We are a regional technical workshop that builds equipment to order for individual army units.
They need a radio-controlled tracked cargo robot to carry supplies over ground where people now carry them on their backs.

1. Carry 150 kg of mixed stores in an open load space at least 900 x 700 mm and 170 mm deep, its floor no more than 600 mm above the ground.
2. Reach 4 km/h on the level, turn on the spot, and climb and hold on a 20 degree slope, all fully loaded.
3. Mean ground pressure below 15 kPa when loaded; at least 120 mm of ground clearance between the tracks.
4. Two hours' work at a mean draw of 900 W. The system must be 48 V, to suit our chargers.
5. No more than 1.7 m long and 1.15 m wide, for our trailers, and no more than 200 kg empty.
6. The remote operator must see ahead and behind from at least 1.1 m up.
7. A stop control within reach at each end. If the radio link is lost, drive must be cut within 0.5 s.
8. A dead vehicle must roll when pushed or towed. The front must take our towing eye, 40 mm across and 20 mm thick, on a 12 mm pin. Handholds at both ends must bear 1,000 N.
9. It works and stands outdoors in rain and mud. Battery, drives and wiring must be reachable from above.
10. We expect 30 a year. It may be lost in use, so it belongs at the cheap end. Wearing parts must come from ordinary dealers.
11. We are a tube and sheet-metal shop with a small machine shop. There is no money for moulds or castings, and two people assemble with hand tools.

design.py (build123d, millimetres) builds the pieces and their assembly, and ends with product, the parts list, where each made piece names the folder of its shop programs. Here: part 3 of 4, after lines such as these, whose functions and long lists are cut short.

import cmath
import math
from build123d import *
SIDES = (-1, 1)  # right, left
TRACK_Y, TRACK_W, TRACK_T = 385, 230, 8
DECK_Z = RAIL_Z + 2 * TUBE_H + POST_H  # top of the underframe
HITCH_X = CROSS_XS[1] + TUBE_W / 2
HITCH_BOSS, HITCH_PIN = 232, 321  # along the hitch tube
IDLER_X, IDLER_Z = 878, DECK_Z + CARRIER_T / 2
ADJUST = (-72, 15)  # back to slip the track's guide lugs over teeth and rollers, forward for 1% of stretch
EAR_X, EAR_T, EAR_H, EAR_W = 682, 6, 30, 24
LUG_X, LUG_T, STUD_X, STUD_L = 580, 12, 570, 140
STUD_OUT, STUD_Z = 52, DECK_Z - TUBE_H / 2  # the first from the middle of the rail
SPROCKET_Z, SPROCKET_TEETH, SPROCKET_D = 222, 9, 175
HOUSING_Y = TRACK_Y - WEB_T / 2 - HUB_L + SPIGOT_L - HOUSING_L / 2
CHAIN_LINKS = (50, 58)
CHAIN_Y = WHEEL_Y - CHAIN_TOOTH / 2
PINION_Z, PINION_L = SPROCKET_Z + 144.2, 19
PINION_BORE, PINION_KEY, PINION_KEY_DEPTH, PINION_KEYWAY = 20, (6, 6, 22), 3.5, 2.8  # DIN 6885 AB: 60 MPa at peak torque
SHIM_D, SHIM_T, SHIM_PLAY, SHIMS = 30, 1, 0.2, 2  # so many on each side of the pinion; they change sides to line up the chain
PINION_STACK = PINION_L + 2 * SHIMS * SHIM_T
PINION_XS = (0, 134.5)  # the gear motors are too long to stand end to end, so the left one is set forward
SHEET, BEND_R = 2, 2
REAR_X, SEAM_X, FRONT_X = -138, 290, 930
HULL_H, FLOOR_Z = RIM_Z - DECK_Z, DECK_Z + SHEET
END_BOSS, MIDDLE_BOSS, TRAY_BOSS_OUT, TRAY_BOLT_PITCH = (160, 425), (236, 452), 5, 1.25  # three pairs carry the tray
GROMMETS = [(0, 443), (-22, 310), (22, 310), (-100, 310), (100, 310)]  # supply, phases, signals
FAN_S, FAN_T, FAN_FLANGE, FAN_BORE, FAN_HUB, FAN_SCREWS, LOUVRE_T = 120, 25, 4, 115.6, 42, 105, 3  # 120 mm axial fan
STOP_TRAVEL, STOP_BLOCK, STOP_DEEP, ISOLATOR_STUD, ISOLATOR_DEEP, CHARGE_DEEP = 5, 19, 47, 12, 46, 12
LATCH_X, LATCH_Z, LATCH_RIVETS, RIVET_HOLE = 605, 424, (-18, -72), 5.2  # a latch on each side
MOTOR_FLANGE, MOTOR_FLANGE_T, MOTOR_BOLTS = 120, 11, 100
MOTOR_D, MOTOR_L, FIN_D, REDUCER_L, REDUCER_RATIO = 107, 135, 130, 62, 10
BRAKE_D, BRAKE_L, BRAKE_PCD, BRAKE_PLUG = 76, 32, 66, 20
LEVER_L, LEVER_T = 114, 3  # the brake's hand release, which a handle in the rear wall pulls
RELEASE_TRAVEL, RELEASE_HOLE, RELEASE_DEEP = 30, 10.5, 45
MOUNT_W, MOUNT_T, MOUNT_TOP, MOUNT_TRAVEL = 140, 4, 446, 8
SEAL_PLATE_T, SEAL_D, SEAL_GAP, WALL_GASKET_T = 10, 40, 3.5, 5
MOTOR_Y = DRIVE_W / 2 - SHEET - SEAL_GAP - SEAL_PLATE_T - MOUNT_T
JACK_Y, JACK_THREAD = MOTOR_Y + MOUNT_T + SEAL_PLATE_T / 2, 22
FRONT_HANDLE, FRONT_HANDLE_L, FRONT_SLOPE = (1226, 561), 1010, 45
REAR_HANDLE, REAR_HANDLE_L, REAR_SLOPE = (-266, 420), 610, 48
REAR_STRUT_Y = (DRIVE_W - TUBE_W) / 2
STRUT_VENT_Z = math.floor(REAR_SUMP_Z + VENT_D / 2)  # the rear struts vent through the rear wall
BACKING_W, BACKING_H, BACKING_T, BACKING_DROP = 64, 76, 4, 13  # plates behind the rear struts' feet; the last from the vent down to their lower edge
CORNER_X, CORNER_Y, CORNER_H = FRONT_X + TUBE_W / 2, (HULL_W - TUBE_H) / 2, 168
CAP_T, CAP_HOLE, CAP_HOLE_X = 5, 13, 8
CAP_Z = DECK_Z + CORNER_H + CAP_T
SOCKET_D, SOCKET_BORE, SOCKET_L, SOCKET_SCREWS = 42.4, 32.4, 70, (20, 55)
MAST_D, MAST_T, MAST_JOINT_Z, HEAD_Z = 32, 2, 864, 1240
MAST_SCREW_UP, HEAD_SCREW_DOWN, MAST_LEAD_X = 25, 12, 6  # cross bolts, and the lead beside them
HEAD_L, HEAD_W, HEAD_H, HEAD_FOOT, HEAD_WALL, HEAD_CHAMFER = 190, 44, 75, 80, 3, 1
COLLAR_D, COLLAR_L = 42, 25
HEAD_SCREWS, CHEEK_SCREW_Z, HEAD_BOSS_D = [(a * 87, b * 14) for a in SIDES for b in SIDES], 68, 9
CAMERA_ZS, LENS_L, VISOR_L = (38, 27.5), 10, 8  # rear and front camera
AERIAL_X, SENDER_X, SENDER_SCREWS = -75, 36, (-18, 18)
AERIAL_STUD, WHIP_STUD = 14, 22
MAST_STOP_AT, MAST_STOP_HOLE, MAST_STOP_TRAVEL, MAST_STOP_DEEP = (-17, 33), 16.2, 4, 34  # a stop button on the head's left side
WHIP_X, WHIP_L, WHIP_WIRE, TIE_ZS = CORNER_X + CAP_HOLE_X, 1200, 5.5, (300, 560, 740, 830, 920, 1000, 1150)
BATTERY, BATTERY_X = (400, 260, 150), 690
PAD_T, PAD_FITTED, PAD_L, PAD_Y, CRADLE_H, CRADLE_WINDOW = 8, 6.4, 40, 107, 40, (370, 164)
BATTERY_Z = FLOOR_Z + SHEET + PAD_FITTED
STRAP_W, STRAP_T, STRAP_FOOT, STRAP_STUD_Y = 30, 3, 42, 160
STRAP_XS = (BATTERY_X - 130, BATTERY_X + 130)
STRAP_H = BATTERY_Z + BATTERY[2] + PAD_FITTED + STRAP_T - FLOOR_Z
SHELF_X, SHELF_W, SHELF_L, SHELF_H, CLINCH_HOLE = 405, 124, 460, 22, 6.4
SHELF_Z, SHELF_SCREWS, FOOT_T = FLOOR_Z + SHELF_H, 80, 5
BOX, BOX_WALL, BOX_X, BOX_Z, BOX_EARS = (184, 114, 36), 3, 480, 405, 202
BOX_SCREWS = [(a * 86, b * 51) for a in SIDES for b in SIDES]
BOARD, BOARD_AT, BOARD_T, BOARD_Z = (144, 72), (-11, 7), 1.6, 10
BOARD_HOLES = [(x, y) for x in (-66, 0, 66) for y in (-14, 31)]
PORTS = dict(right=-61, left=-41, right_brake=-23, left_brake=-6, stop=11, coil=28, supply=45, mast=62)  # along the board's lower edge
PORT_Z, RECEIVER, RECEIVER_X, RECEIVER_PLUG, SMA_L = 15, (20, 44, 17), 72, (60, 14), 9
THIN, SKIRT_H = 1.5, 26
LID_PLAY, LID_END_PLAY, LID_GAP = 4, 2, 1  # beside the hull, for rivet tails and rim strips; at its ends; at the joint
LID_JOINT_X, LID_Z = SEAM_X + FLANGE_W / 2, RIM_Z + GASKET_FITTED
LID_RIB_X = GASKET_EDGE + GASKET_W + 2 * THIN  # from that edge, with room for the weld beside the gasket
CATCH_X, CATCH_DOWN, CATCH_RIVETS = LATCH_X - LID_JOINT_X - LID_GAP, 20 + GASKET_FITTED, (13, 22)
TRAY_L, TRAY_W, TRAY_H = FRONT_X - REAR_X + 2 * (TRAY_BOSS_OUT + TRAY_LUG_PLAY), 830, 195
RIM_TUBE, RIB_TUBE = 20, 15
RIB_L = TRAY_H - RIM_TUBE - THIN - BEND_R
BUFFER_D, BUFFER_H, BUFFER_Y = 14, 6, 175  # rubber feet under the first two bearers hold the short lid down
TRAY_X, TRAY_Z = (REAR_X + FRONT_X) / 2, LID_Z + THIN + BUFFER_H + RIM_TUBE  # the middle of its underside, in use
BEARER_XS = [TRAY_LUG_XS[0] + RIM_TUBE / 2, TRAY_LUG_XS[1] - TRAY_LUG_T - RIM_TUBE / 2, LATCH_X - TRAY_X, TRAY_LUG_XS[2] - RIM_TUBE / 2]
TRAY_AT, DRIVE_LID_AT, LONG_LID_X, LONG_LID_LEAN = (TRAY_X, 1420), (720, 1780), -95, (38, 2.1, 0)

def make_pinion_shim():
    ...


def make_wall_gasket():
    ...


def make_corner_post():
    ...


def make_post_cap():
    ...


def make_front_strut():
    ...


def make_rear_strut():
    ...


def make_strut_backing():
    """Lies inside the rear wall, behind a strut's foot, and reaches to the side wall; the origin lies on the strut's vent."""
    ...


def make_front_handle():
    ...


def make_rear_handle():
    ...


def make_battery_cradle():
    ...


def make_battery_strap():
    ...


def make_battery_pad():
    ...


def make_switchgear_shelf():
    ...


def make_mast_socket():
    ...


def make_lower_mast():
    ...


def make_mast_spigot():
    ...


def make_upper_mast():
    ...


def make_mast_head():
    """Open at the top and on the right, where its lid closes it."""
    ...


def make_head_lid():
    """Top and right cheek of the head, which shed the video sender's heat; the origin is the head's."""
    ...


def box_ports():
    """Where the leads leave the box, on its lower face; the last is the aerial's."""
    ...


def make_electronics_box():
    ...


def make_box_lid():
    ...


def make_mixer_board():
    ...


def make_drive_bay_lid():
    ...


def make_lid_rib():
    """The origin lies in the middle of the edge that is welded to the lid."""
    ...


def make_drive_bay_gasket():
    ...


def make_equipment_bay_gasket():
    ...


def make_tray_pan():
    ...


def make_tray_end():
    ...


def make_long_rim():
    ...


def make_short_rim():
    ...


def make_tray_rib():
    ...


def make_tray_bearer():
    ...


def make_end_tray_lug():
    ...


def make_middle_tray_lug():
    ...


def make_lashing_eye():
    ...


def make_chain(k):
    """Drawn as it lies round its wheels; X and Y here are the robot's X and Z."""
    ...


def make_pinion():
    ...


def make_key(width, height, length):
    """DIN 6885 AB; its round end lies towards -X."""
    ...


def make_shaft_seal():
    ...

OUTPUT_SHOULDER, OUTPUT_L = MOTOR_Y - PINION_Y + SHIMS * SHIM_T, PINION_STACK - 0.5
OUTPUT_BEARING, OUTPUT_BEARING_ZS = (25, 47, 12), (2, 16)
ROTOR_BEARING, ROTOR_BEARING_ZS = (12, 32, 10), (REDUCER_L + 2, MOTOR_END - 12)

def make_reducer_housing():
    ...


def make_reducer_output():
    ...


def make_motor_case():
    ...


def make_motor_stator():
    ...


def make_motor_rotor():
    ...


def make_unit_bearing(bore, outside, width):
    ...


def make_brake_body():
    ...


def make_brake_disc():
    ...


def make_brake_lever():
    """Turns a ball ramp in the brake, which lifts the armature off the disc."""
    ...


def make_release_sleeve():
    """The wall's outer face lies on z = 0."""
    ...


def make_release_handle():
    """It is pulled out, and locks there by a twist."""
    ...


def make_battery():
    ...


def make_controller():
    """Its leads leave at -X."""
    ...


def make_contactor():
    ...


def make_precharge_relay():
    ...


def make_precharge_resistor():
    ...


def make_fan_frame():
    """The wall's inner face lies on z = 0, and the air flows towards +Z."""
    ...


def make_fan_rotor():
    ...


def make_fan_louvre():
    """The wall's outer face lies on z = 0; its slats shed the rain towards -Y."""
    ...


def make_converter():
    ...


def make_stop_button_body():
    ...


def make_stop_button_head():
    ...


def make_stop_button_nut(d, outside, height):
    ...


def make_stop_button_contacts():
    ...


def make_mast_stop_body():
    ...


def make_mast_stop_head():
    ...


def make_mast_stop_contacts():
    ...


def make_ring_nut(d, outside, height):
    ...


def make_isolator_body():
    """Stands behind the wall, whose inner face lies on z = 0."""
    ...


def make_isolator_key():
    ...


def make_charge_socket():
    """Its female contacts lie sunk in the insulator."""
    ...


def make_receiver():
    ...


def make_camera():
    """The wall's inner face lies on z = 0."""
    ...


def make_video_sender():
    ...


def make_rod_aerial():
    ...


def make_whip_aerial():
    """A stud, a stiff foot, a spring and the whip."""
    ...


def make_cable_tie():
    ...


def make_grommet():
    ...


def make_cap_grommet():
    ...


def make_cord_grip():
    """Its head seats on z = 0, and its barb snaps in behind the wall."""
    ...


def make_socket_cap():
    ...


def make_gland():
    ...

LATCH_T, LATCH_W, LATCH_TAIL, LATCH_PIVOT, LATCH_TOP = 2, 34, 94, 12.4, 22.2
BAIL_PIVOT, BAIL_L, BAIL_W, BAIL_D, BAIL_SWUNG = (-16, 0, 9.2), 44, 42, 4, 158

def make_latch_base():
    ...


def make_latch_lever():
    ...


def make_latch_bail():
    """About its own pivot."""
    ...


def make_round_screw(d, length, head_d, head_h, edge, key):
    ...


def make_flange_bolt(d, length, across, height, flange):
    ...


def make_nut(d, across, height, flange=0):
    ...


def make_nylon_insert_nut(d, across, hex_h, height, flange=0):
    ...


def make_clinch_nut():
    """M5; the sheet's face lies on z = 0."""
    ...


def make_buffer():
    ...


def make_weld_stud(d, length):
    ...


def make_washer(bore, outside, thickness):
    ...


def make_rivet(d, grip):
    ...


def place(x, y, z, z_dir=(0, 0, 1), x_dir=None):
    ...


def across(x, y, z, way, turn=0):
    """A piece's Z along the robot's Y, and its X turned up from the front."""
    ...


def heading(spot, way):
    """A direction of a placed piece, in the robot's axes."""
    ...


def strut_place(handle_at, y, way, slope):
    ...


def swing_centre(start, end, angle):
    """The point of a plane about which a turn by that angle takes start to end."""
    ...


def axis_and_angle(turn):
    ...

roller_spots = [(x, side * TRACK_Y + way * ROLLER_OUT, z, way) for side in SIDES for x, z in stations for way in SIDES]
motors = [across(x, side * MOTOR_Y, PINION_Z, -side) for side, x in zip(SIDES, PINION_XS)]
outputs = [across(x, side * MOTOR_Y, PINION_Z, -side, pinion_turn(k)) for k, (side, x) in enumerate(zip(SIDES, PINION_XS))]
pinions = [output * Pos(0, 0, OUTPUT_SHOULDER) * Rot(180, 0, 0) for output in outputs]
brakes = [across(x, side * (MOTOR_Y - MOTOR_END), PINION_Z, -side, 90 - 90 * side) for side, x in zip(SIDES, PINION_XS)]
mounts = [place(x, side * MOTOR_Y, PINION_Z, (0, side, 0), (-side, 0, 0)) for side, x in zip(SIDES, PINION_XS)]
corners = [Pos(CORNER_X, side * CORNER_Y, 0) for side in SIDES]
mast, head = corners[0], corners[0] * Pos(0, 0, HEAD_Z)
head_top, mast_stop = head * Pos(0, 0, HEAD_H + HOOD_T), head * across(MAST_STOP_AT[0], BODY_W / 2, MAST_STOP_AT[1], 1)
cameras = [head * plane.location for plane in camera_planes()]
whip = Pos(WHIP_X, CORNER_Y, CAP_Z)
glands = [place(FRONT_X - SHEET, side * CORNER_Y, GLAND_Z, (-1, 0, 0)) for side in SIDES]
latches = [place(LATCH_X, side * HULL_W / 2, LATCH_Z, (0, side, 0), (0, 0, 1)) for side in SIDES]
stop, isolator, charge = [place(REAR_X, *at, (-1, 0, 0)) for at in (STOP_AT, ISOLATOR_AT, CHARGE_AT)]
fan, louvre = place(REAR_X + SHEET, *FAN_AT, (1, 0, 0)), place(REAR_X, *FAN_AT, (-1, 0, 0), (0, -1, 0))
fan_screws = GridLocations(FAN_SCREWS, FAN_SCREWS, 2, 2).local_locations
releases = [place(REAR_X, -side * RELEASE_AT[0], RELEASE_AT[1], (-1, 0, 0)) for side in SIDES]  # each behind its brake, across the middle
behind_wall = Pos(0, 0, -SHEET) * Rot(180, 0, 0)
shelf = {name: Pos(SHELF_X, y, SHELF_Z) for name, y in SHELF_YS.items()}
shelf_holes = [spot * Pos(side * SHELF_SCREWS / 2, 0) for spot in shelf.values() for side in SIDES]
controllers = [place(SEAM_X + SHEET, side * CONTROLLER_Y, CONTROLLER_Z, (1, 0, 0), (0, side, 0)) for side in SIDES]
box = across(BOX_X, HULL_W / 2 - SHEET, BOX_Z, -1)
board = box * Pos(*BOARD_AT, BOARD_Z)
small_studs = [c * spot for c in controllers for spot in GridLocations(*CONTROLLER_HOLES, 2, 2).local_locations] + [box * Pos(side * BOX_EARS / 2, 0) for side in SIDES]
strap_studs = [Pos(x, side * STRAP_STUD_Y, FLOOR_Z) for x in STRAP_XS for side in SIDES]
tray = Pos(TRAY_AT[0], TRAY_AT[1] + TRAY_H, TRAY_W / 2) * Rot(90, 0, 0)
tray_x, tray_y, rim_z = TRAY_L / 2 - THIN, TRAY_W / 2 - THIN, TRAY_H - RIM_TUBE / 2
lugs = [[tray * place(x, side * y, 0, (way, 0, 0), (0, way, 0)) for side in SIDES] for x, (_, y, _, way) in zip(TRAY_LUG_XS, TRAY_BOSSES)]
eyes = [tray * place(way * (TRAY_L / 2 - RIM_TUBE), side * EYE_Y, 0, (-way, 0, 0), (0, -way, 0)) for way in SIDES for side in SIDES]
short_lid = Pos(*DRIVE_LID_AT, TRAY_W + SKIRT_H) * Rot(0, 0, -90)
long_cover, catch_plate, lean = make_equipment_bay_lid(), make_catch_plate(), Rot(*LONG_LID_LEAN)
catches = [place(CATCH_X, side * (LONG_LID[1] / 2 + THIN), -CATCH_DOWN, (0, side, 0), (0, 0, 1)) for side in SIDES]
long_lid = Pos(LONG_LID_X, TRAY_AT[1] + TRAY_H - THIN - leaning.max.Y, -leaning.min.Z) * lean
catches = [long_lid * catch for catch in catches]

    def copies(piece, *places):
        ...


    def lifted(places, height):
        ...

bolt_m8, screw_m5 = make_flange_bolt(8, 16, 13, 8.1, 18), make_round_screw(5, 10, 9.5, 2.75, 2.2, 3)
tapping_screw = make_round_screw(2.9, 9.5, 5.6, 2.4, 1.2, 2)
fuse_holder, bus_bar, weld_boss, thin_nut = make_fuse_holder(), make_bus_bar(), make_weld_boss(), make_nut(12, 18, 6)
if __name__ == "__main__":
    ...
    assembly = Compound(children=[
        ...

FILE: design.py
        *copies(make_wall_gasket(), *lifted(mounts, MOUNT_T + SEAL_PLATE_T)),  # Wall gasket
        *copies(make_shaft_seal(), *lifted(motors, -MOUNT_T - SEAL_PLATE_T)),  # Shaft seal
        *copies(make_round_screw(6, 35, 10, 6, 0.5, 5), *[Pos(x, side * JACK_Y, MOUNT_TOP + MOUNT_T) for side, x in zip(SIDES, PINION_XS)]),  # Jack screw with thread lock
        *copies(make_reducer_housing(), *motors),  # Reducer housing
        *copies(make_reducer_output(), *outputs),  # Reducer output
        *copies(make_unit_bearing(*OUTPUT_BEARING), *[motor * Pos(0, 0, z) for motor in motors for z in OUTPUT_BEARING_ZS]),  # Output bearing
        *copies(make_motor_case(), *motors),  # Motor case
        *copies(make_motor_stator(), *motors),  # Motor stator
        *copies(make_motor_rotor(), *motors),  # Motor rotor
        *copies(make_unit_bearing(*ROTOR_BEARING), *[motor * Pos(0, 0, z) for motor in motors for z in ROTOR_BEARING_ZS]),  # Rotor bearing
        *copies(make_brake_body(), *brakes),  # Brake body
        *copies(make_brake_disc(), *brakes),  # Brake disc
        *copies(make_brake_lever(), *brakes),  # Brake lever
        *copies(make_release_sleeve(), *releases),  # Release sleeve
        *copies(make_release_handle(), *releases),  # Release handle
        *copies(make_nut(10, 16, 5), *[release * behind_wall for release in releases]),  # Release nut
        *copies(make_flange_bolt(8, 25, 13, 8.1, 18), *[motor * spot for motor in lifted(motors, MOTOR_FLANGE_T) for spot in GridLocations(MOTOR_BOLTS, MOTOR_BOLTS, 2, 2).local_locations]),  # Motor bolt
        *copies(make_key(*PINION_KEY), *[pinion * place(PINION_BORE / 2 - PINION_KEY_DEPTH, 0, OUTPUT_L - PINION_KEY[2] / 2, (1, 0, 0), (0, 0, 1)) for pinion in pinions]),  # Pinion key
        *copies(make_pinion_shim(), *[pinion * Pos(0, 0, k * SHIM_T + k // SHIMS * PINION_L) for pinion in pinions for k in range(2 * SHIMS)]),  # Pinion shim
        *copies(make_pinion(), *lifted(pinions, SHIMS * SHIM_T)),  # Pinion
        *copies(make_washer(8.4, 30, 3), *lifted(pinions, PINION_STACK)),  # Pinion washer
        *copies(bolt_m8, *lifted(pinions, PINION_STACK + 3)),  # Pinion bolt with thread lock
        across(0, -CHAIN_Y, 0, -1) * make_chain(0),  # Right chain-1
        across(0, CHAIN_Y, 0, -1) * make_chain(1),  # Left chain-1
        *copies(make_corner_post(), *lifted(corners, DECK_Z)),  # Corner post
        *copies(make_post_cap(), *lifted(corners, CAP_Z - CAP_T)),  # Post cap
        *copies(make_front_strut(), *[strut_place(FRONT_HANDLE, side * CORNER_Y, 1, FRONT_SLOPE) for side in SIDES]),  # Front strut
        *copies(make_rear_strut(), *[strut_place(REAR_HANDLE, side * REAR_STRUT_Y, -1, REAR_SLOPE) for side in SIDES]),  # Rear strut
        *copies(make_strut_backing(), *[place(REAR_X + SHEET + BACKING_T / 2, side * REAR_STRUT_Y, STRUT_VENT_Z, (side, 0, 0), (0, side, 0)) for side in SIDES]),  # Strut backing
        across(FRONT_HANDLE[0], 0, FRONT_HANDLE[1], 1) * make_front_handle(),  # Front handle-1
        across(REAR_HANDLE[0], 0, REAR_HANDLE[1], 1) * make_rear_handle(),  # Rear handle-1
        *copies(make_latch_base(), *latches),  # Latch base
        *copies(make_latch_lever(), *latches),  # Latch lever
        *copies(make_latch_bail(), *[latch * Pos(*BAIL_PIVOT) * Rot(0, -BAIL_SWUNG, 0) for latch in latches]),  # Latch bail
        *copies(make_rivet(5, LATCH_T + SHEET), *[latch * Pos(x, 0, LATCH_T) for latch in latches for x in LATCH_RIVETS]),  # Latch rivet
        mast * Pos(0, 0, CAP_Z) * make_mast_socket(),  # Mast socket-1
        *copies(make_round_screw(5, 8, 8.5, 5, 0.4, 4), *[mast * across(0, MAST_D / 2 + 8, CAP_Z + z, 1) for z in SOCKET_SCREWS]),  # Socket screw with thread lock
        mast * Pos(0, 0, CAP_Z) * make_lower_mast(),  # Lower mast-1
        mast * Pos(0, 0, MAST_JOINT_Z) * make_mast_spigot(),  # Mast spigot-1
        mast * Pos(0, 0, MAST_JOINT_Z) * make_upper_mast(),  # Upper mast-1
        mast * across(0, -MAST_D / 2, MAST_JOINT_Z + MAST_SCREW_UP, -1) * make_round_screw(5, 40, 9.5, 2.75, 2.2, 3),  # Mast bolt-1
        head * across(0, -COLLAR_D / 2, -HEAD_SCREW_DOWN, -1) * make_round_screw(5, 50, 9.5, 2.75, 2.2, 3),  # Collar bolt-1
        *copies(make_nylon_insert_nut(5, 8, 4.7, 6.2), mast * across(0, MAST_D / 2, MAST_JOINT_Z + MAST_SCREW_UP, 1), head * across(0, COLLAR_D / 2, -HEAD_SCREW_DOWN, 1)),  # Mast lock nut
        mast * Pos(CAP_HOLE_X, 0, CAP_Z - CAP_T) * make_cap_grommet(),  # Cap grommet-1
        head * make_mast_head(),  # Mast head-1
        head * make_head_lid(),  # Head lid-1
        *copies(tapping_screw, *[head_top * Pos(x, y) for x, y in HEAD_SCREWS], head * across(0, -HEAD_W / 2, CHEEK_SCREW_Z, -1)),  # Head screw
        mast_stop * make_mast_stop_body(),  # Mast stop body-1
        mast_stop * make_mast_stop_head(),  # Mast stop head-1
        mast_stop * Pos(0, 0, SHEET - HEAD_WALL) * make_stop_button_nut(16, 20, 4),  # Mast stop nut-1
        mast_stop * make_mast_stop_contacts(),  # Mast stop contacts-1
        *copies(make_camera(), *lifted(cameras, -HEAD_WALL)),  # Camera
        *copies(make_ring_nut(12, 16, 3), *cameras),  # Lens ring
        head * Pos(SENDER_X, 0, HEAD_H) * make_video_sender(),  # Video sender-1
        *copies(make_round_screw(3, 8, 5.7, 1.65, 1.3, 2), *[head_top * Pos(SENDER_X + x, 0) for x in SENDER_SCREWS]),  # Sender screw
        head_top * Pos(AERIAL_X, 0) * make_rod_aerial(),  # Rod aerial-1
        head * Pos(AERIAL_X, 0, HEAD_H) * Rot(180, 0, 0) * make_nylon_insert_nut(8, 13, 6.8, 9.2),  # Aerial nut-1
        whip * make_whip_aerial(),  # Whip aerial-1
        whip * Pos(0, 0, -CAP_T) * Rot(180, 0, 0) * make_nylon_insert_nut(12, 18, 10.8, 14.4),  # Whip nut-1
        *copies(make_cable_tie(), *[whip * Pos(0, 0, z) * Rot(0, 0, 180) for z in TIE_ZS]),  # Cable tie
        *copies(make_gland(), *glands),  # Cable gland
        *copies(thin_nut, *[gland * behind_wall for gland in glands]),  # Gland nut
        Pos(BATTERY_X, 0, FLOOR_Z) * make_battery_cradle(),  # Battery cradle-1
        Pos(BATTERY_X, 0, BATTERY_Z) * make_battery(),  # Battery-1
        *copies(make_battery_pad(), *[Pos(x, side * PAD_Y, z) for z in (FLOOR_Z + SHEET, FLOOR_Z + STRAP_H - STRAP_T - PAD_T) for x in STRAP_XS for side in SIDES]),  # Battery pad
        *copies(make_battery_strap(), *[Pos(x, 0, FLOOR_Z) for x in STRAP_XS]),  # Battery strap
        *copies(make_weld_stud(6, 16), *strap_studs),  # Strap stud

        *copies(make_nut(6, 10, 6, 14.2), *lifted(strap_studs, STRAP_T)),  # Strap nut
        Pos(SHELF_X, 0, SHELF_Z) * make_switchgear_shelf(),  # Switchgear shelf-1
        shelf["main"] * fuse_holder,  # Main fuse-1
        *copies(fuse_holder, shelf["right"], shelf["left"]),  # Drive fuse
        shelf["small"] * fuse_holder,  # Converter fuse-1
        shelf["plus"] * bus_bar,  # Plus bus bar-1
        shelf["minus"] * bus_bar,  # Minus bus bar-1
        shelf["contactor"] * make_contactor(),  # Contactor-1
        shelf["relay"] * make_precharge_relay(),  # Precharge relay-1
        shelf["resistor"] * make_precharge_resistor(),  # Precharge resistor-1
        shelf["converter"] * make_converter(),  # Converter-1
        *copies(make_clinch_nut(), *[hole * behind_wall for hole in shelf_holes]),  # Clinch nut
        *copies(screw_m5, *lifted(shelf_holes, FOOT_T)),  # Shelf screw with thread lock
        *copies(make_controller(), *controllers),  # Motor controller
        *copies(make_weld_stud(5, 12), *small_studs),  # Wall stud
        *copies(make_nylon_insert_nut(5, 8, 4.7, 7.1, 11.8), *lifted(small_studs[:-2], SHEET), *lifted(small_studs[-2:], BOX_WALL)),  # Wall nut
        *copies(make_grommet(), *[place(SEAM_X + SHEET, y, z, (1, 0, 0)) for y, z in GROMMETS]),  # Bulkhead grommet
        box * make_electronics_box(),  # Electronics box-1
        box * Pos(0, 0, BOX[2]) * make_box_lid(),  # Box lid-1
        board * make_mixer_board(),  # Mixer board-1
        box * Pos(RECEIVER_X, BOARD_AT[1], BOX_WALL) * make_receiver(),  # Receiver-1
        *copies(make_cord_grip(), *[box * port for port in box_ports()]),  # Cord grip
        *copies(tapping_screw, *[board * Pos(x, y, BOARD_T) for x, y in BOARD_HOLES]),  # Board screw
        *copies(tapping_screw, *[box * Pos(x, y, BOX[2] + BOX_WALL) for x, y in BOX_SCREWS]),  # Box screw
        stop * make_stop_button_body(),  # Emergency stop body-1
        stop * make_stop_button_head(),  # Emergency stop head-1
        stop * make_stop_button_nut(22, 29, 6),  # Emergency stop nut-1
        stop * make_stop_button_contacts(),  # Emergency stop contacts-1
        isolator * Pos(0, 0, -SHEET) * make_isolator_body(),  # Isolator body-1
        isolator * make_ring_nut(22, 29, 6),  # Isolator nut-1
        isolator * Pos(0, 0, 16 - SHEET) * make_isolator_key(),  # Isolator key-1
        charge * make_charge_socket(),  # Charge socket-1
        charge * behind_wall * make_ring_nut(20, 27, 4),  # Charge socket nut-1
        charge * Pos(0, 0, 3) * Rot(0, 0, 180) * make_socket_cap(),  # Charge socket cap-1
        fan * make_fan_frame(),  # Fan frame-1
        fan * make_fan_rotor(),  # Fan rotor-1
        louvre * make_fan_louvre(),  # Fan louvre-1
        *copies(make_round_screw(4, 16, 7.6, 2.2, 1.8, 2.5), *[louvre * Pos(0, 0, LOUVRE_T) * spot for spot in fan_screws]),  # Fan screw
        *copies(make_nylon_insert_nut(4, 7, 3.2, 5), *[fan * Pos(0, 0, FAN_FLANGE) * spot for spot in fan_screws]),  # Fan nut
        tray * make_tray_pan(),  # Tray pan-1
        *copies(make_tray_end(), *[tray * place(side * (tray_x + THIN / 2), 0, THIN, (1, 0, 0)) for side in SIDES]),  # Tray end
        *copies(make_long_rim(), *[tray * Pos(0, side * (tray_y - RIM_TUBE / 2), rim_z) for side in SIDES]),  # Long rim
        *copies(make_short_rim(), *[tray * Pos(side * (tray_x - RIM_TUBE / 2), 0, rim_z) * Rot(0, 0, 90) for side in SIDES]),  # Short rim
        *copies(make_tray_rib(), *[tray * Pos(a * (tray_x - RIB_TUBE / 2), b * (tray_y - RIB_TUBE / 2), TRAY_H - RIM_TUBE - RIB_L / 2) * Rot(0, 90, 0) for a, b in ((-1, 0), (1, 0), (0, -1), (0, 1))]),  # Tray rib
        *copies(make_tray_bearer(), *[tray * Pos(x, 0, -RIM_TUBE / 2) * Rot(0, 0, 90) for x in BEARER_XS]),  # Tray bearer
        *copies(make_end_tray_lug(), *lugs[0], *lugs[2]),  # End tray lug
        *copies(make_middle_tray_lug(), *lugs[1]),  # Middle tray lug
        *copies(make_lashing_eye(), *eyes),  # Lashing eye
        *copies(make_buffer(), *[tray * Pos(x, side * BUFFER_Y, -RIM_TUBE) for x in BEARER_XS[:2] for side in SIDES]),  # Lid buffer
        short_lid * make_drive_bay_lid(),  # Drive bay lid-1
        short_lid * make_drive_bay_gasket(),  # Drive bay gasket-1
        long_lid * long_cover,  # Equipment bay lid-1
        long_lid * place(LID_RIB_X, 0, 0, (1, 0, 0), (0, -1, 0)) * make_lid_rib(),  # Lid rib-1
        long_lid * make_equipment_bay_gasket(),  # Equipment bay gasket-1
        *copies(catch_plate, *catches),  # Catch plate
        *copies(make_rivet(5, LATCH_T + THIN), *[catch * Pos(CATCH_RIVETS[0], side * CATCH_RIVETS[1] / 2, LATCH_T) for catch in catches for side in SIDES]),  # Catch rivet
    ])

    # ------------------------------------------------------------ product
    SAND, DARK, STEEL = "#c9a66b paint", "#3a3a3c paint", "mild steel S235"
    MOTOR = "brushless gear motor 48 V 28 A, 4400 rpm, 2.5 N m, Hall sensors and thermistor, planetary reducer 10:1, spring-applied brake 2 N m 12 V 15 W with release lever"
    RELEASE = "pull cable with twist-lock T-handle, M10 sleeve, 30 mm stroke"
    FAN = "axial fan 120 x 120 x 25, 12 V 3.6 W, 135 m3/h, IP55"
    STOP = "emergency stop button 22 mm, 40 mm head, twist release, 2 NC"
    MAST_STOP = "emergency stop button 16 mm, 30 mm head, twist release, 2 NC"
    CHARGE = "keyed charging socket GX20, 2 sunk female contacts, 10 A"
    ISOLATOR = "battery isolator switch 48 V 150 A with key"
    LATCH = "toggle latch 124 x 46, wire bail, zinc steel, 1600 N"

    def made(name, material=STEEL, finish=SAND, **more):
        return {name: dict(folder=name.lower().replace(" ", "_"), material=material, finish=finish, **more)}

    def bought(name, what, material=None, finish=None, grams=None, **more):
        given = dict(bought=what, material=material, finish=finish, grams=grams, **more)
        return {name: {word: value for word, value in given.items() if value is not None}}

    def thread(male, d, pitch, start, end, x=0):
        return {"male": male, "d": d, "pitch": pitch, "from": [x, 0, start], "to": [x, 0, end]}

    def flange_bolt(name, d, pitch, length, grams, kind="hex"):
        return bought(name, f"{kind} flange bolt M{d} x {length}, class 8.8, zinc plated, DIN 6921", "steel, class 8.8", "zinc steel", grams, threads=[thread(True, d, pitch, -2 * pitch, -length)])

    def named(piece, *numbers):
        return [f"{piece}-{k}" for k in numbers]

    def every(piece, count):
        return named(piece, *range(1, count + 1))

    pieces = {}
    for entry in [
        *[made(name) for name in (
            "Lower rail", "Upper rail", "Frame post", "Cross member", "Hitch tube", "Weld boss", "Housing arm", "Right idler carrier", "Left idler carrier",
            "Carrier ear", "Sprocket plate", "Front wall", "Corner post", "Post cap", "Front strut", "Rear strut", "Front handle",
            "Rear handle", "Mast socket", "Lower mast", "Mast spigot", "Upper mast", "Tray pan", "Tray end", "Long rim", "Short rim", "Tray rib",
            "Tray bearer", "End tray lug", "Middle tray lug", "Lashing eye", "Equipment bay lid", "Lid rib")],
        *[made(name, inside=DARK) for name in ("Drive bay shell", "Equipment bay shell")],
        *[made(name, finish=DARK) for name in ("Rear wall", "Strut backing", "Bulkhead", "Rim strip", "Motor plate", "Jack bridge", "Battery cradle", "Battery strap", "Switchgear shelf", "Drive bay lid")],
        *[made(name, "structural steel S355") for name in ("Axle", "Bearing housing")],
        *[made(name, finish="zinc steel") for name in ("Nut bar", "Seal plate", "End washer", "Pinion shim")],
        *[made(name, "steel C45", "zinc steel") for name in ("Hitch pin", "Hub")],
        *[made(name, "foam", "black foam") for name in ("Wall gasket", "Battery pad", "Drive bay gasket", "Equipment bay gasket")],
        made("Stud lug", threads=[thread(False, 12, 1.75, -LUG_T / 2, LUG_T / 2)]),
        made("Sprocket shaft", "steel C45", "blackened steel"),
        bought("Chain wheel", "plate wheel 08B-1, simplex, 38 teeth, steel C45, bored to 45 and drilled 6 x 9 on a circle of 70", "steel C45", "steel", 890),
        made("Track sprocket", "PA6", "#c9ae7c plastic"),
        made("Mast head", "PA12"),
        made("Head lid", "aluminium 5052-H32"),
        made("Electronics box", "PA12", "dark grey plastic"),
        made("Box lid", "acrylic", "dark grey plastic"),
        made("Mixer board", "FR4", "green"),
        bought("Track", "endless rubber snowmobile track 230 wide, 46 pitches of 50.5, cord and cross rods, one row of windows, inner guide lugs", "rubber", "#38383a rubber", 7000),
        bought("Track roller", "snowmobile track roller 130 x 35, rubber tyre on a riveted steel centre, for bearing 6204", "steel", "#2c2c2e rubber", 480),
        bought("Roller bearing outer ring", "BEARING 6204"),
        bought("Roller bearing inner ring", "BEARING 6204"),
        bought("Shaft bearing outer ring", "BEARING 6205"),
        bought("Shaft bearing inner ring", "BEARING 6205"),
        bought("Bore circlip", "bore circlip DIN 472 47 x 1.75, groove 49.5 x 1.85", "spring steel", "blackened spring steel", 6.5),
        bought("Shaft circlip", "shaft circlip DIN 471 20 x 1.2, groove 19 x 1.3", "spring steel", "blackened spring steel", 1.3),
        bought("Dust cap", "snap-in bearing dust cap 47", "HDPE", "black plastic", 8),
        bought("Hub key", "parallel key DIN6885 AB 8 x 7 x 30, steel C45", "steel C45", "bright steel", 13),
        bought("Pinion key", "parallel key DIN6885 AB 6 x 6 x 22, steel C45", "steel C45", "bright steel", 6),
        bought("Pinion", "sprocket 08B-1, 14 teeth, hardened, bore 20, keyway 6", "steel C45", "steel", 160),
        bought("Pinion washer", "large washer 8.4 x 30 x 3, zinc plated", "steel", "zinc steel", 15),
        *[bought(f"{side} chain", f"roller chain 08B-1, simplex, {links} pitches", "steel", "#6a6458 steel", 9 * links) for side, links in zip(("Right", "Left"), CHAIN_LINKS)],
        bought("Shaft seal", "rotary shaft seal 25 x 40 x 7, type AS, nbr", "rubber", "black rubber", 12),
        bought("Reducer housing", MOTOR, "aluminium", "dark grey paint", 1500),
        bought("Reducer output", MOTOR, "steel", "steel", 750, threads=[thread(False, 8, 1.25, OUTPUT_SHOULDER - OUTPUT_L, OUTPUT_SHOULDER - OUTPUT_L + 16)]),
        bought("Output bearing", MOTOR, "steel", "steel", 80),
        bought("Motor case", MOTOR, "aluminium", "#5a5a5c paint", 1100),
        bought("Motor stator", MOTOR, "steel", "copper", 2300),
        bought("Motor rotor", MOTOR, "steel", "steel", 1330),
        bought("Rotor bearing", MOTOR, "steel", "steel", 36),
        bought("Brake body", MOTOR, "steel", "dark grey paint", 600),
        bought("Brake disc", MOTOR, "steel", "black", 60),
        bought("Brake lever", MOTOR, "steel", "zinc steel", 55),
        bought("Release sleeve", RELEASE, "steel", "zinc steel", 25, threads=[thread(True, 10, 1.5, -0.5, -RELEASE_DEEP)]),
        bought("Release handle", RELEASE, "steel", "red plastic", 20),
        bought("Release nut", "ISO4035 M10"),
        bought("Battery", "lithium battery pack 48 V 50 Ah with management board, protection and thermistor, two recessed grips, charge port with blocking diode and 10 A fuse", "ABS", "#26282c plastic", 25000),
        bought("Motor controller", "brushless motor controller 48 V 40 A with Hall, throttle, reverse, brake and enable inputs, settable current limit", "aluminium", "#4a4c50 aluminium", 600),
        bought("Main fuse", "fuse 80 A 58 V in a bolt-down holder", "PA6", "black plastic", 70),
        bought("Drive fuse", "fuse 40 A 58 V in a bolt-down holder", "PA6", "black plastic", 70),
        bought("Converter fuse", "fuse 5 A 58 V in a bolt-down holder", "PA6", "black plastic", 70),
        bought("Plus bus bar", "bus bar 150 A, four M6 studs, red base", "PA6", "red plastic", 110),
        bought("Minus bus bar", "bus bar 150 A, four M6 studs, black base", "PA6", "black plastic", 110),
        bought("Contactor", "DC contactor 48 V 100 A, coil 12 V 6 W", "PA6", "light grey plastic", 250),
        bought("Precharge relay", "power relay, two poles, 10 A 60 V DC, coil 12 V 1.5 W, flange mount", "PA6", "black plastic", 70),
        bought("Precharge resistor", "wirewound resistor 22 ohm 50 W in an aluminium case", "aluminium", "aluminium", 60),
        bought("Fan frame", FAN, "PBT-GF30", "black plastic", 102),
        bought("Fan rotor", FAN, "PBT-GF30", "dark grey plastic", 70),
        bought("Fan louvre", "louvred finger guard with filter mesh for a 120 mm fan", "ABS", "black plastic", 40),
        bought("Fan screw", "ISO7380 M4x16"),
        bought("Fan nut", "ISO10511 M4"),
        bought("Converter", "DC converter 48 V to 12 V 10 A, potted", "aluminium", "aluminium", 280),
        bought("Receiver", "radio receiver 868 MHz, 5 V, SMA jack, serial output that stops when the link is lost", "ABS", "black plastic", 15),
        bought("Video sender", "video sender 1.2 GHz, 12 V, two camera inputs", "aluminium", "aluminium", 40, threads=[thread(False, 3, 0.5, 0, -8, x) for x in SENDER_SCREWS]),
        bought("Camera", "board camera 19 x 19, 12 V, M12 lens of 150 degrees", "ABS", "black plastic", 9, threads=[thread(True, 12, 0.5, 0, LENS_L)]),
        bought("Lens ring", "lock ring M12 x 0.5", "aluminium", "black", 1, threads=[thread(False, 12, 0.5, 0, 3)]),
        bought("Rod aerial", "rod aerial 1.2 GHz on an M8 stud", "ABS", "black plastic", 25, threads=[thread(True, 8, 1.25, 0, -AERIAL_STUD)]),
        bought("Whip aerial", "whip aerial 868 MHz, 1200 long, spring foot, M12 stud", "steel", "#2c2c2e paint", 420, threads=[thread(True, 12, 1.75, 0, -WHIP_STUD)]),
        bought("Cable tie", "cable tie 2.5 x 100, black", "PA6", "black plastic", 0.3, flexible=True),
        bought("Cable gland", "GLAND M12"),
        bought("Gland nut", "ISO4035 M12x1.5"),
        bought("Bulkhead grommet", "cable grommet, EPDM, bore 20, for a hole of 30 in 2 mm sheet", "rubber", "black rubber", 4.5, flexible=True),
        bought("Cap grommet", "push-in cable grommet, EPDM, bore 7, for a hole of 13", "rubber", "black rubber", 0.7, flexible=True),
        bought("Emergency stop body", STOP, "PA6", "black plastic", 14, threads=[thread(True, 22, 1.5, -13, -0.5)]),
        bought("Emergency stop head", STOP, "PA6", "red plastic", 14),
        bought("Emergency stop nut", STOP, "PA6", "grey plastic", 4, threads=[thread(False, 22, 1.5, -SHEET - 6, -SHEET)]),
        bought("Emergency stop contacts", STOP, "PA6", "grey plastic", 28),
        bought("Mast stop body", MAST_STOP, "PA6", "black plastic", 5, threads=[thread(True, 16, 1, -9.5, -0.5)]),
        bought("Mast stop head", MAST_STOP, "PA6", "red plastic", 6),
        bought("Mast stop nut", MAST_STOP, "PA6", "grey plastic", 1.5, threads=[thread(False, 16, 1, -SHEET - 4, -SHEET)]),
        bought("Mast stop contacts", MAST_STOP, "PA6", "grey plastic", 5),
        bought("Isolator body", ISOLATOR, "PA6", "black plastic", 140, threads=[thread(True, 22, 1.5, 0.5, 16)]),
        bought("Isolator nut", ISOLATOR, "PA6", "black plastic", 4, threads=[thread(False, 22, 1.5, 0, 6)]),
        bought("Isolator key", ISOLATOR, "PA6", "red plastic", 12),
        bought("Charge socket", CHARGE, "zinc", "nickel", 20, threads=[thread(True, 20, 1, -12, -0.5)]),
        bought("Charge socket nut", CHARGE, "zinc", "nickel", 5, threads=[thread(False, 20, 1, 0, 4)]),
        bought("Charge socket cap", "push-on dust cap with tether for GX20, EPDM", "rubber", "black rubber", 4),
        bought("Cord grip", "strain relief bushing, hole 10 x 9, round cord 5", "PA6", "black plastic", 0.95),
        bought("Latch base", LATCH, "zinc steel", SAND, 48),
        bought("Latch lever", LATCH, "zinc steel", SAND, 70),
        bought("Latch bail", LATCH, "zinc steel", SAND, 14),
        bought("Catch plate", "catch plate for toggle latch 110, 36 wide, zinc steel, 2500 N", "zinc steel", SAND, 15),
        bought("Lid buffer", f"FOOT {BUFFER_D}x{BUFFER_H}"),
        bought("Latch rivet", "RIVET 5x4"),
        bought("Catch rivet", "RIVET 5x3.5"),
        bought("R-clip", "R-clip 2.5 mm, for 9 to 13 mm pin, DIN11024, zinc-plated", "spring steel", "zinc steel", 4.1),
        bought("Pin washer", "ISO7089 M12"),
        bought("Tension stud", f"ROD M12x{STUD_L}"),
        bought("Tension nut", "ISO4032 M12"),
        bought("Whip nut", "ISO7040 M12"),
        bought("Lock nut", "ISO4035 M12"),
        bought("Aerial nut", "ISO7040 M8"),
        flange_bolt("Clamp bolt", 10, 1.5, 20, 28, "serrated locking hex"),
        flange_bolt("Motor bolt", 8, 1.25, 25, 19, "serrated locking hex"),
        flange_bolt("Tray bolt", 8, TRAY_BOLT_PITCH, 20, 17, "nylon patch thread lock hex"),
        *[flange_bolt(name, 8, 1.25, 16, 16) for name in ("Hull bolt with thread lock", "Pinion bolt with thread lock")],
        bought("End screw with thread lock", "ISO10642 M8x20"),
        bought("Chain wheel screw with thread lock", "ISO7380 M8x16"),
        bought("Sprocket screw with thread lock", "ISO7380 M8x25"),
        bought("Jack screw with thread lock", "ISO4762 M6x35"),
        bought("Socket screw with thread lock", "ISO4762 M5x8"),
        bought("Mast bolt", "ISO7380 M5x40"),
        bought("Collar bolt", "ISO7380 M5x50"),
        bought("Mast lock nut", "ISO7040 M5"),
        *[bought(name, "ISO7380 M5x10") for name in ("Shelf screw with thread lock", "Keeper screw with thread lock")],
        bought("Clinch nut", "CLINCH M5"),
        bought("Sender screw", "ISO7380 M3x8"),
        *[bought(name, "TAPPING 2.9x9.5") for name in ("Head screw", "Board screw", "Box screw")],
        bought("Strap stud", "weld stud M6 x 16, ISO 13918 PT, steel 4.8, copper plated", STEEL, "copper plated steel", 3, threads=[thread(True, 6, 1, 2, 16)]),
        bought("Wall stud", "weld stud M5 x 12, ISO 13918 PT, steel 4.8, copper plated", STEEL, "copper plated steel", 1.6, threads=[thread(True, 5, 0.8, 2, 12)]),
        bought("Strap nut", "serrated flange nut M6, class 8, zinc plated, DIN 6923", "steel, class 8", "zinc steel", 3.8, threads=[thread(False, 6, 1, 0, 6)]),
        bought("Wall nut", "nylon-insert flange lock nut M5, class 8, zinc plated, DIN 6926", "steel, class 8", "zinc steel", 2.3, threads=[thread(False, 5, 0.8, 0, 7.1)]),
    ]:
        pieces.update(entry)

    def put(names, way=None, travel=60, **more):
        return {"put": [names] if isinstance(names, str) else names, **({"from": list(way), "travel": travel} if way else {}), **more}

    def group(name, steps, way=None, travel=60, **more):
        return [{"group": name, "steps": steps}, put(f"@{name}", way, travel, **more)]

    def weld(piece, *others):
        return [[piece, other, "weld"] for other in others]

    ABOVE, BELOW, AHEAD, BEHIND, LEFT, RIGHT = (0, 0, 1), (0, 0, -1), (1, 0, 0), (-1, 0, 0), (0, 1, 0), (0, -1, 0)
    DRIVE_BAY, LONG_BAY = "Drive bay shell-1", "Equipment bay shell-1"
    tray_copies = ["Tray pan-1", *[copy for piece in ("Tray end", "Long rim", "Short rim", "Middle tray lug") for copy in every(piece, 2)],
                   *[copy for piece in ("Tray rib", "Tray bearer", "End tray lug", "Lashing eye", "Lid buffer") for copy in every(piece, 4)]]
    long_lid_copies = ["Equipment bay lid-1", "Lid rib-1", "Equipment bay gasket-1", *every("Catch plate", 2), *every("Catch rivet", 4)]
    bodies, joints, couples, followers, stops, drives, bends, joins = {"frame": []}, [], [], [], [], [], [], []
    frame_steps, carrier_steps, roller_steps, shaft_steps, drive_steps, pulls = [], [], [], [], [], []

    def joint(name, kind, on, at, axis, moving, **more):
        bodies[name] = moving
        joints.append(dict(name=name, type=kind, on=on, moves=name, at=list(at), axis=list(axis), **more))

    for n, side, hand in ((1, -1, "right"), (2, 1, "left")):
        out, inward = (0, side, 0), (0, -side, 0)
        pair, carrier, track, sprocket = (2 * n - 1, 2 * n), f"{hand.title()} idler carrier-1", f"Track-{n}", f"Track sprocket-{n}"
        axles, sixes = named("Axle", *range(4 * n - 3, 4 * n + 1)), range(6 * n - 5, 6 * n + 1)

        # Track frame, MIG welded in a jig; like hull and tray, it is painted before anything else goes on
        joins += weld(f"Lower rail-{n}", *axles[:3], *named("Frame post", *pair)) + weld(f"Upper rail-{n}", *named("Frame post", *pair), f"Stud lug-{n}", *every("Cross member", 2))
        joins += weld(f"Housing arm-{n}", "Cross member-1", f"Bearing housing-{n}") + weld(carrier, axles[3], f"Carrier ear-{n}")
        frame_steps += group(f"{hand} track frame", [put(f"Lower rail-{n}"), put(axles[:3], BELOW), put(named("Frame post", *pair), ABOVE), put(f"Upper rail-{n}", ABOVE), put(f"Stud lug-{n}", out)], out)
        # Housing and arm are welded first, and the bearing seats are bored before the arm goes on the frame
        frame_steps += group(f"{hand} housing", [put(f"Housing arm-{n}"), put(f"Bearing housing-{n}", BEHIND)], BEHIND)

        # Idler adjuster: the nut pushes the carrier forward against the track's pull, the clamp bolts hold it, and the slot's ends stop it
        joint(f"{hand} adjuster", "slide", "frame", (IDLER_X, side * TRACK_Y, DECK_Z), AHEAD,
              [carrier, f"Carrier ear-{n}", axles[3], *named("Roller bearing inner ring", 8 * n - 1, 8 * n), *named("Shaft circlip", 8 * n - 1, 8 * n)],
              range=list(ADJUST), holds_by=[f"Clamp bolt-{2 * n}", carrier])
        joint(f"{hand} tension nut", "screw", "frame", (EAR_X, side * (TRACK_Y + STUD_OUT), STUD_Z), AHEAD, [f"Tension nut-{n}", f"Lock nut-{n + 2}"],
              pitch=1.75, range=[travel * 360 / 1.75 for travel in ADJUST], holds_by=[f"Tension nut-{n}", f"Tension stud-{n}"])
        followers.append(dict(joint=f"{hand} adjuster", between=[f"Carrier ear-{n}", f"Tension nut-{n}"], pushed=True))
        stops += [dict(joint=f"{hand} adjuster", at=travel, between=[carrier, f"Clamp bolt-{k}"]) for travel, k in zip(ADJUST, pair[::-1])]
        carrier_steps += [put(f"Nut bar-{n}", AHEAD, 150), put(f"Keeper screw with thread lock-{n}", ABOVE, 20)]
        carrier_steps += [put(f"Tension stud-{n}", AHEAD, 30), put(f"Lock nut-{n}", BEHIND, 20), put(f"Lock nut-{n + 2}", AHEAD), put(f"Tension nut-{n}", AHEAD)]
        carrier_steps += group(f"{hand} idler carrier", [put(carrier), put(axles[3], ABOVE), put(f"Carrier ear-{n}", out)], path=[[35, 0, 0], [0, 0, 60]])
        carrier_steps += [put(named("Clamp bolt", *pair), ABOVE)]

        # Sprocket shaft
        joint(f"{hand} sprocket", "hinge", "frame", (0, side * HOUSING_Y, SPROCKET_Z), LEFT,
              [f"Sprocket shaft-{n}", sprocket, f"Sprocket plate-{n}", f"Chain wheel-{n}", *named("Chain wheel screw with thread lock", *sixes), *named("Sprocket screw with thread lock", *sixes),
               *[f"{piece}-{k}" for piece in ("Shaft bearing inner ring", "Hub key", "Hub", "End washer", "End screw with thread lock") for k in pair]])
        # The outer bearing is pressed on the shaft at the bench; a draw bolt in the shaft's end pulls both home, then the inner bearing
        bearings = [[f"Shaft bearing outer ring-{k}", f"Shaft bearing inner ring-{k}"] for k in pair]
        shaft_steps += group(f"{hand} shaft", [put(f"Sprocket shaft-{n}"), put(bearings[1], out)], out, 170)
        shaft_steps += [put(bearings[0], inward), put(named("Hub key", *pair), BEHIND, 20)]
        for k, way in zip(pair, (inward, out)):
            joins += [[f"Shaft bearing outer ring-{k}", f"Bearing housing-{n}", "press"], [f"Shaft bearing inner ring-{k}", f"Sprocket shaft-{n}", "press"]]
            shaft_steps += [put(f"Hub-{k}", way), put(f"End washer-{k}", way), put(f"End screw with thread lock-{k}", way)]
        shaft_steps += [put(f"Chain wheel-{n}", inward), put(named("Chain wheel screw with thread lock", *sixes), inward),
                        put(sprocket, out), put(f"Sprocket plate-{n}", out), put(named("Sprocket screw with thread lock", *sixes), out)]

        # Rollers and idlers, which the track turns
        for k in range(8 * n - 7, 8 * n + 1):
            x, y, z, way = roller_spots[k - 1]
            station = (k - 1) % 8 // 2
            name = f"{hand} {'outer' if way == side else 'inner'} " + ("idler" if station == 3 else f"roller {station + 1}")
            roller, rings = f"Track roller-{k}", [f"Roller bearing outer ring-{k}", f"Roller bearing inner ring-{k}"]
            joint(name, "hinge", f"{hand} adjuster" if station == 3 else "frame", (x, y, z), LEFT, [roller, rings[0], f"Bore circlip-{k}", f"Dust cap-{k}"])
            couples.append(dict(follows=name, drive=f"{hand} sprocket", between=[roller, sprocket], belt=track))
            joins += [[rings[0], roller, "press"], [f"Dust cap-{k}", roller, "snap"], [f"Bore circlip-{k}", roller, "snap"], [f"Shaft circlip-{k}", axles[station], "snap"]]
            bends += [[track, roller]] * (station == 3)
            roller_steps += group(name, [put(roller), put(rings, (0, way, 0), 40), put(f"Bore circlip-{k}", (0, way, 0), 20)], (0, way, 0), 50)
            roller_steps += [put(f"Shaft circlip-{k}", (0, way, 0), 20), put(f"Dust cap-{k}", (0, way, 0), 20)]

        # Gear motor, pinion and chain: 2.5 N m x 10 x 38 / 14 at 90% gives 60 N m at 4.4 km/h, and the controller's limit of 32 A gives 70 in a turn.
        # Straight ahead the mixer board allows 60, and the brake gives 54: with its full load the robot would rear from 64.
        motor_axis, shims = (PINION_XS[n - 1], side * MOTOR_Y, PINION_Z), named("Pinion shim", *range(2 * SHIMS * (n - 1) + 1, 2 * SHIMS * n + 1))
        joint(f"{hand} pinion", "hinge", "frame", motor_axis, LEFT, [f"{piece}-{n}" for piece in ("Reducer output", "Pinion", "Pinion key", "Pinion washer", "Pinion bolt with thread lock")] + shims)
        joint(f"{hand} rotor", "hinge", "frame", motor_axis, LEFT, [f"Motor rotor-{n}", f"Brake disc-{n}"])
        couples += [dict(follows=f"{hand} pinion", drive=f"{hand} sprocket", between=[f"Pinion-{n}", f"Chain wheel-{n}"], belt=f"{hand.title()} chain-1"),
                    dict(follows=f"{hand} rotor", drive=f"{hand} pinion", ratio=REDUCER_RATIO, between=[f"Motor rotor-{n}", f"Reducer output-{n}"], unit=True)]
        drives.append(dict(joint=f"{hand} sprocket", by=[f"Motor stator-{n}", f"Motor rotor-{n}"], rated=60, peak=70, speed=970, brake=True))

        # To push or tow the robot, both release handles are pulled out and locked
        lever_ratio = math.degrees(1 / LEVER_L)
        joint(f"{hand} release", "slide", "frame", releases[n - 1].position, BEHIND, [f"Release handle-{n}"], range=[0, RELEASE_TRAVEL], holds_by=[f"Release handle-{n}", f"Release sleeve-{n}"])
        joint(f"{hand} brake lever", "hinge", "frame", (brakes[n - 1] * Pos(0, 0, BRAKE_L)).position, LEFT, [f"Brake lever-{n}"], range=[0, RELEASE_TRAVEL * lever_ratio])
        couples.append(dict(follows=f"{hand} brake lever", drive=f"{hand} release", ratio=lever_ratio, cable=True))
        pulls.append({"d": 2, "finish": "steel", "through": [
            [f"{hand} release", list((releases[n - 1] * Pos(0, 0, -RELEASE_DEEP)).position), list(AHEAD)],
            [f"{hand} brake lever", list((brakes[n - 1] * Pos(0, -LEVER_L, BRAKE_L + LEVER_T / 2)).position - Vector(7, 0, 0)), list(AHEAD)]]})

        joins += weld(f"Motor plate-{n}", DRIVE_BAY) + weld(f"Jack bridge-{n}", f"Motor plate-{n}", DRIVE_BAY)
        joins += [[f"Wall gasket-{n}", f"Seal plate-{n}", "glue"], [f"Shaft seal-{n}", f"Seal plate-{n}", "press"]]
        unit = [f"{piece}-{n}" for piece in ("Reducer housing", "Reducer output", "Motor case", "Motor stator", "Motor rotor", "Brake body", "Brake disc", "Brake lever")] + named("Output bearing", *pair) + named("Rotor bearing", *pair)
        drive_steps += group(f"{hand} seal plate", [put(f"Seal plate-{n}"), put(f"Shaft seal-{n}", out, 20), put(f"Wall gasket-{n}", out, 20)], path=[[-side * 135, 0, 0], [0, -side * 30, 0], [0, 0, 200]])
        drive_steps += [put(f"Jack screw with thread lock-{n}", ABOVE), put(unit, path=[[0, -side * 45, 0], [0, 0, 200]]),
                        *[put(named("Motor bolt", 4 * n - 2 + way, 4 * n - 1 + way), path=[[0, -side * 30, 0], [way * 30, 0, 0], [0, 0, 200]]) for way in SIDES],
                        put(f"Pinion key-{n}", heading(outputs[n - 1], AHEAD), 20), *[put(copy, out, 30) for copy in (*shims[:SHIMS], f"Pinion-{n}", *shims[SHIMS:], f"Pinion washer-{n}")],
                        put(f"Pinion bolt with thread lock-{n}", out, 30), put(f"{hand.title()} chain-1", in_place="threaded")]

        # Handles, posts and latch
        joins += weld(f"Corner post-{n}", "Front wall-1", f"Post cap-{n}", f"Front strut-{n}") + weld("Front handle-1", f"Front strut-{n}") + weld(f"Rear strut-{n}", "Rear wall-1", "Rear handle-1")
        joins += weld(f"Rim strip-{n}", DRIVE_BAY) + weld(f"Strut backing-{n}", "Rear wall-1", DRIVE_BAY)
        joint(f"{hand} latch", "hinge", "frame", (latches[n - 1] * Pos(0, 0, LATCH_PIVOT)).position, (side, 0, 0), [f"Latch lever-{n}"], range=[0, 110], holds_by="hand")
        joint(f"{hand} bail", "hinge", f"{hand} latch", (latches[n - 1] * Pos(*BAIL_PIVOT)).position, (side, 0, 0), [f"Latch bail-{n}"], range=[0, BAIL_SWUNG], holds_by="hand")

        # Tray
        joins += weld("Tray pan-1", f"Tray end-{n}", f"Long rim-{n}", f"Tray rib-{n + 2}") + weld(f"Tray end-{n}", f"Short rim-{n}", f"Tray rib-{n}") + weld(f"Short rim-{n}", *every("Long rim", 2))
        joins += weld("Tray bearer-1", f"End tray lug-{n}", f"Lashing eye-{n}") + weld("Tray bearer-2", f"Middle tray lug-{n}") + weld("Tray bearer-4", f"End tray lug-{n + 2}", f"Lashing eye-{n + 2}")
        joins += [[f"Lid buffer-{k}", f"Tray bearer-{n}", "glue"] for k in pair]

    joint("hitch pin", "hinge", "frame", (HITCH_X + HITCH_PIN, 0, DECK_Z), ABOVE, ["Hitch pin-1", "Pin washer-1", "R-clip-1"])  # it lifts out without its clip
    joint("stop button", "slide", "frame", stop.position, AHEAD, ["Emergency stop head-1"], range=[0, STOP_TRAVEL], holds_by=["Emergency stop head-1", "Emergency stop body-1"])
    joint("mast stop", "slide", "frame", mast_stop.position, RIGHT, ["Mast stop head-1"], range=[0, MAST_STOP_TRAVEL], holds_by=["Mast stop head-1", "Mast stop body-1"])
    joint("fan", "hinge", "frame", fan.position, AHEAD, ["Fan rotor-1"])
    joint("isolator", "hinge", "frame", isolator.position, AHEAD, ["Isolator key-1"], range=[0, 90], holds_by=["Isolator key-1", "Isolator body-1"])  # the key comes out at off

    LID_LIFT, TRAY_LIFT, TRAY_SEAT, LID_SWING_Y = 40, 980, 500, -900
    LATCH_PULL = 0.028
    lean_axis, lean_angle = axis_and_angle(lean)
    lid_hinge = Vector(LID_JOINT_X + LID_GAP, LID_SWING_Y, LID_Z)
    carry = lid_hinge + heading(lean, (0, -LID_SWING_Y, 0)) - long_lid.position
    long_lid_on = {"long lid.slide": carry.length, "long lid.turn": -lean_angle}
    short_lid_on = {"short lid.slide": LID_Z - short_lid.position.Z, "short lid.turn": -90}
    joint("long lid", "turn-slide", "frame", lid_hinge - carry, carry.normalized(), long_lid_copies, about=list(lean_axis), loose=True,
          range={"slide": [0, carry.length], "turn": [-lean_angle - LATCH_PULL, 0]}, after={"long lid.slide": carry.length})
    joint("short lid", "turn-slide", "frame", (*swing_centre(DRIVE_LID_AT, (LID_JOINT_X - LID_GAP, 0), -90), LID_Z), ABOVE, ["Drive bay lid-1", "Drive bay gasket-1"], loose=True,
          range={"slide": [short_lid_on["short lid.slide"], LID_LIFT], "turn": [-90, 0]}, after={"short lid.slide": LID_LIFT, "short lid.turn": -90})
    joint("tray", "turn-slide", "frame", (TRAY_X, *swing_centre((tray.position.Y, tray.position.Z), (0, TRAY_Z - TRAY_SEAT), -90)), ABOVE, tray_copies, about=list(AHEAD), loose=True,
          range={"slide": [0, TRAY_LIFT], "turn": [-90, 0]}, after={**long_lid_on, **short_lid_on, "tray.slide": TRAY_LIFT})
    bends += [["Equipment bay gasket-1", wall] for wall in (LONG_BAY, "Bulkhead-1", "Front wall-1")]  # the latches press the foam on to the rim

    def both(name, value):
        return {f"{hand} {name}": value for hand in ("right", "left")}

    SHOW_RUN, LATCH_OPEN, BAIL_RAISED, BAIL_HOOKED = 1500, 90, 87, 157
    show = [
        {"move": {"long lid.slide": carry.length, "short lid.slide": LID_LIFT, **both("latch", LATCH_OPEN)}, "seconds": 0.7},
        {"move": {"long lid.turn": -lean_angle, "short lid.turn": -90}, "seconds": 0.6},
        {"move": {**short_lid_on, "long lid.turn": -lean_angle - LATCH_PULL, "tray.slide": TRAY_LIFT, **both("bail", BAIL_RAISED)}, "seconds": 0.5},
        {"move": {"tray.turn": -90, **both("latch", 0), **both("bail", BAIL_HOOKED)}, "seconds": 0.8},
        {"move": {"long lid.turn": -lean_angle, "tray.slide": TRAY_SEAT, "isolator": 90}, "seconds": 0.5},
        {"move": {"roll": SHOW_RUN}, "seconds": 2.2},
        {"move": {"roll": SHOW_RUN / 2}, "seconds": 1.2},
    ]

    joins += weld("Cross member-1", *named("Weld boss", 1, 2)) + weld("Cross member-2", *named("Weld boss", 3, 4), "Hitch tube-1") + weld("Hitch tube-1", "Weld boss-5")
    joins += weld("Rear wall-1", DRIVE_BAY, *named("Weld boss", 6, 7)) + weld("Front wall-1", LONG_BAY, *named("Weld boss", 10, 11)) + weld("Bulkhead-1", DRIVE_BAY, LONG_BAY, *named("Weld boss", 8, 9), *every("Wall stud", 8))
    joins += weld(LONG_BAY, "Battery cradle-1", "Switchgear shelf-1", *every("Strap stud", 4), *named("Wall stud", 9, 10))
    joins += weld("Mast socket-1", "Post cap-1") + weld("Mast spigot-1", "Lower mast-1") + weld("Tray pan-1", *every("Tray bearer", 4))
    joins += weld("Equipment bay lid-1", "Lid rib-1")  # short MIG stitches, before the paint and the gasket
    joins += [[pad, seat, "glue"] for pad, seat in zip(every("Battery pad", 8), ["Battery cradle-1"] * 4 + named("Battery strap", 1, 1, 2, 2))]
    joins += [[f"{bay} bay gasket-1", f"{bay} bay lid-1", "glue"] for bay in ("Drive", "Equipment")]
    joins += [["Receiver-1", "Electronics box-1", "glue"]] + [[tie, "Whip aerial-1", "tie"] for tie in every("Cable tie", len(TIE_ZS))]
    joins += [[nut, "Switchgear shelf-1", "press"] for nut in every("Clinch nut", len(shelf_holes))] + [["Charge socket cap-1", "Charge socket-1", "press"]]
    joins += [[grip, "Electronics box-1", "snap"] for grip in every("Cord grip", len(PORTS) + 1)]
    joins += [[grommet, "Bulkhead-1", "snap"] for grommet in every("Bulkhead grommet", len(GROMMETS))]
    joins += [["Cap grommet-1", "Post cap-1", "press"], ["R-clip-1", "Hitch pin-1", "snap"]] + [[f"Catch rivet-{k}", f"Catch plate-{(k + 1) // 2}", "stake"] for k in range(1, 5)]

    order = [
        # Underframe
        put(every("Cross member", 2)), put(every("Weld boss", 4), ABOVE), put("Hitch tube-1", AHEAD), put("Weld boss-5", ABOVE), *frame_steps,
        *carrier_steps, *roller_steps, *shaft_steps, put("Hitch pin-1", ABOVE, 80), put("Pin washer-1", BELOW, 20), put("R-clip-1", BEHIND, 30),

        # Hull: welded and painted aside, then lowered between the chain wheels
        *group("hull", [
            put(LONG_BAY), put("Bulkhead-1", ABOVE, 260), put("Front wall-1", ABOVE, 260), put(DRIVE_BAY, BEHIND), put("Rear wall-1", ABOVE, 260), put(every("Strut backing", 2), ABOVE, 260),
            put("Rim strip-1", RIGHT), put("Rim strip-2", LEFT), put(named("Weld boss", 6, 7, 8, 9), BEHIND), put(named("Weld boss", 10, 11), AHEAD),
            put(every("Motor plate", 2), ABOVE, 260), put(every("Jack bridge", 2), ABOVE),
            put(every("Wall stud", 8), AHEAD, 20), put(named("Wall stud", 9, 10), RIGHT, 20), put(every("Strap stud", 4), ABOVE, 260),
            *group("shelf", [put("Switchgear shelf-1"), put(every("Clinch nut", len(shelf_holes)), BELOW, 30)], ABOVE, 270), put("Battery cradle-1", ABOVE, 270),
            put(every("Corner post", 2), AHEAD), put(every("Post cap", 2), ABOVE), put("Mast socket-1", ABOVE), put(every("Front strut", 2), AHEAD), put("Front handle-1", (1, 0, 1)),
            put(every("Rear strut", 2), BEHIND), put("Rear handle-1", (-1, 0, 1)),
            *[step for n, way in ((1, RIGHT), (2, LEFT)) for step in (put([f"Latch {part}-{n}" for part in ("base", "lever", "bail")], way), put(named("Latch rivet", 2 * n - 1, 2 * n), way, 10))],
        ], ABOVE, 300),
        put(every("Hull bolt with thread lock", 5), ABOVE, 260),
        # Rear wall's switches, then drives and tracks
        put(["Emergency stop body-1", "Emergency stop head-1"], BEHIND), put("Emergency stop nut-1", AHEAD, 20), put("Emergency stop contacts-1", AHEAD, 20),
        put("Isolator body-1", AHEAD, 30), put("Isolator nut-1", BEHIND, 30), put("Isolator key-1", BEHIND, 30), put("Charge socket-1", BEHIND, 30), put("Charge socket nut-1", AHEAD, 20),
        put("Charge socket cap-1", BEHIND, 20),
        put(["Fan frame-1", "Fan rotor-1"], AHEAD, 30), put("Fan louvre-1", BEHIND, 20), put(every("Fan screw", 4), BEHIND, 30),
        *[put(named("Fan nut", 2 + way, 3 + way), path=[[9, 0, 0], [0, way * 12, 0]]) for way in SIDES],
        put(every("Release sleeve", 2) + every("Release handle", 2), BEHIND), put(every("Release nut", 2), AHEAD),
        put(every("Tray bolt", 4), BEHIND, 30), put(named("Tray bolt", 5, 6), AHEAD, 30), put(every("Bulkhead grommet", len(GROMMETS)), AHEAD, 20),
        *drive_steps,
        put(every("Track", 2), in_place="wound"),  # endless: each is slipped on from the side with its idler drawn back
        # Electrics
        put(["Main fuse-1", *every("Drive fuse", 2), "Converter fuse-1", "Plus bus bar-1", "Minus bus bar-1", "Contactor-1", "Precharge relay-1", "Precharge resistor-1", "Converter-1"], ABOVE, 240),
        put(every("Shelf screw with thread lock", len(shelf_holes)), ABOVE, 240),
        put(every("Motor controller", 2), AHEAD, 30), put(every("Wall nut", 8), path=[[50, 0, 0], [0, 0, 120]]),
        *group("electronics box", [
            put("Electronics box-1"), put(["Mixer board-1", "Receiver-1"], RIGHT), put(every("Cord grip", len(PORTS) + 1), BELOW, 20),
            put(every("Board screw", len(BOARD_HOLES)), RIGHT), put("Box lid-1", RIGHT), put(every("Box screw", 4), RIGHT)], RIGHT, 30),
        put(named("Wall nut", 9, 10), RIGHT, 30),
        # Whip and mast
        put("Whip aerial-1", ABOVE), put(["Whip nut-1", "Cap grommet-1"], BELOW, 180), put(every("Cable tie", len(TIE_ZS)), in_place="tied"),
        put(every("Cable gland", 2), BEHIND, 20), put(every("Gland nut", 2), path=[[10, 0, 0], [0, 0, -130]]),
        *group("lower mast", [put("Lower mast-1"), put("Mast spigot-1", ABOVE)], ABOVE, 90), put(every("Socket screw with thread lock", 2), LEFT, 20),
        put("Upper mast-1", ABOVE), put("Mast bolt-1", RIGHT), put("Mast lock nut-1", LEFT, 20),
        *group("mast head", [
            put("Mast head-1"), *[step for n, side in zip((1, 2), SIDES) for step in (put(f"Camera-{n}", path=[[-side * 10, 0, 10], [0, -60, 0]]), put(f"Lens ring-{n}", (side, 0, -1), 15))],
            put(["Mast stop body-1", "Mast stop head-1"], LEFT, 30), put("Mast stop nut-1", RIGHT), put("Mast stop contacts-1", RIGHT)], ABOVE),
        put("Collar bolt-1", RIGHT), put("Mast lock nut-2", LEFT, 20),
        *group("head lid", [put("Head lid-1"), put("Video sender-1", BELOW), put(every("Sender screw", 2), ABOVE), put("Rod aerial-1", ABOVE), put("Aerial nut-1", BELOW)], ABOVE, 90),
        put(every("Head screw", 4), ABOVE), put("Head screw-5", RIGHT, 20),
        # The battery goes in last
        put(every("Battery pad", 4), ABOVE, 260), put("Battery-1", ABOVE, 260),
        *[step for n in (1, 2) for step in group(f"strap {n}", [put(f"Battery strap-{n}"), put(named("Battery pad", 2 * n + 3, 2 * n + 4), BELOW, 180)], ABOVE, 260)], put(every("Strap nut", 4), ABOVE, 260),
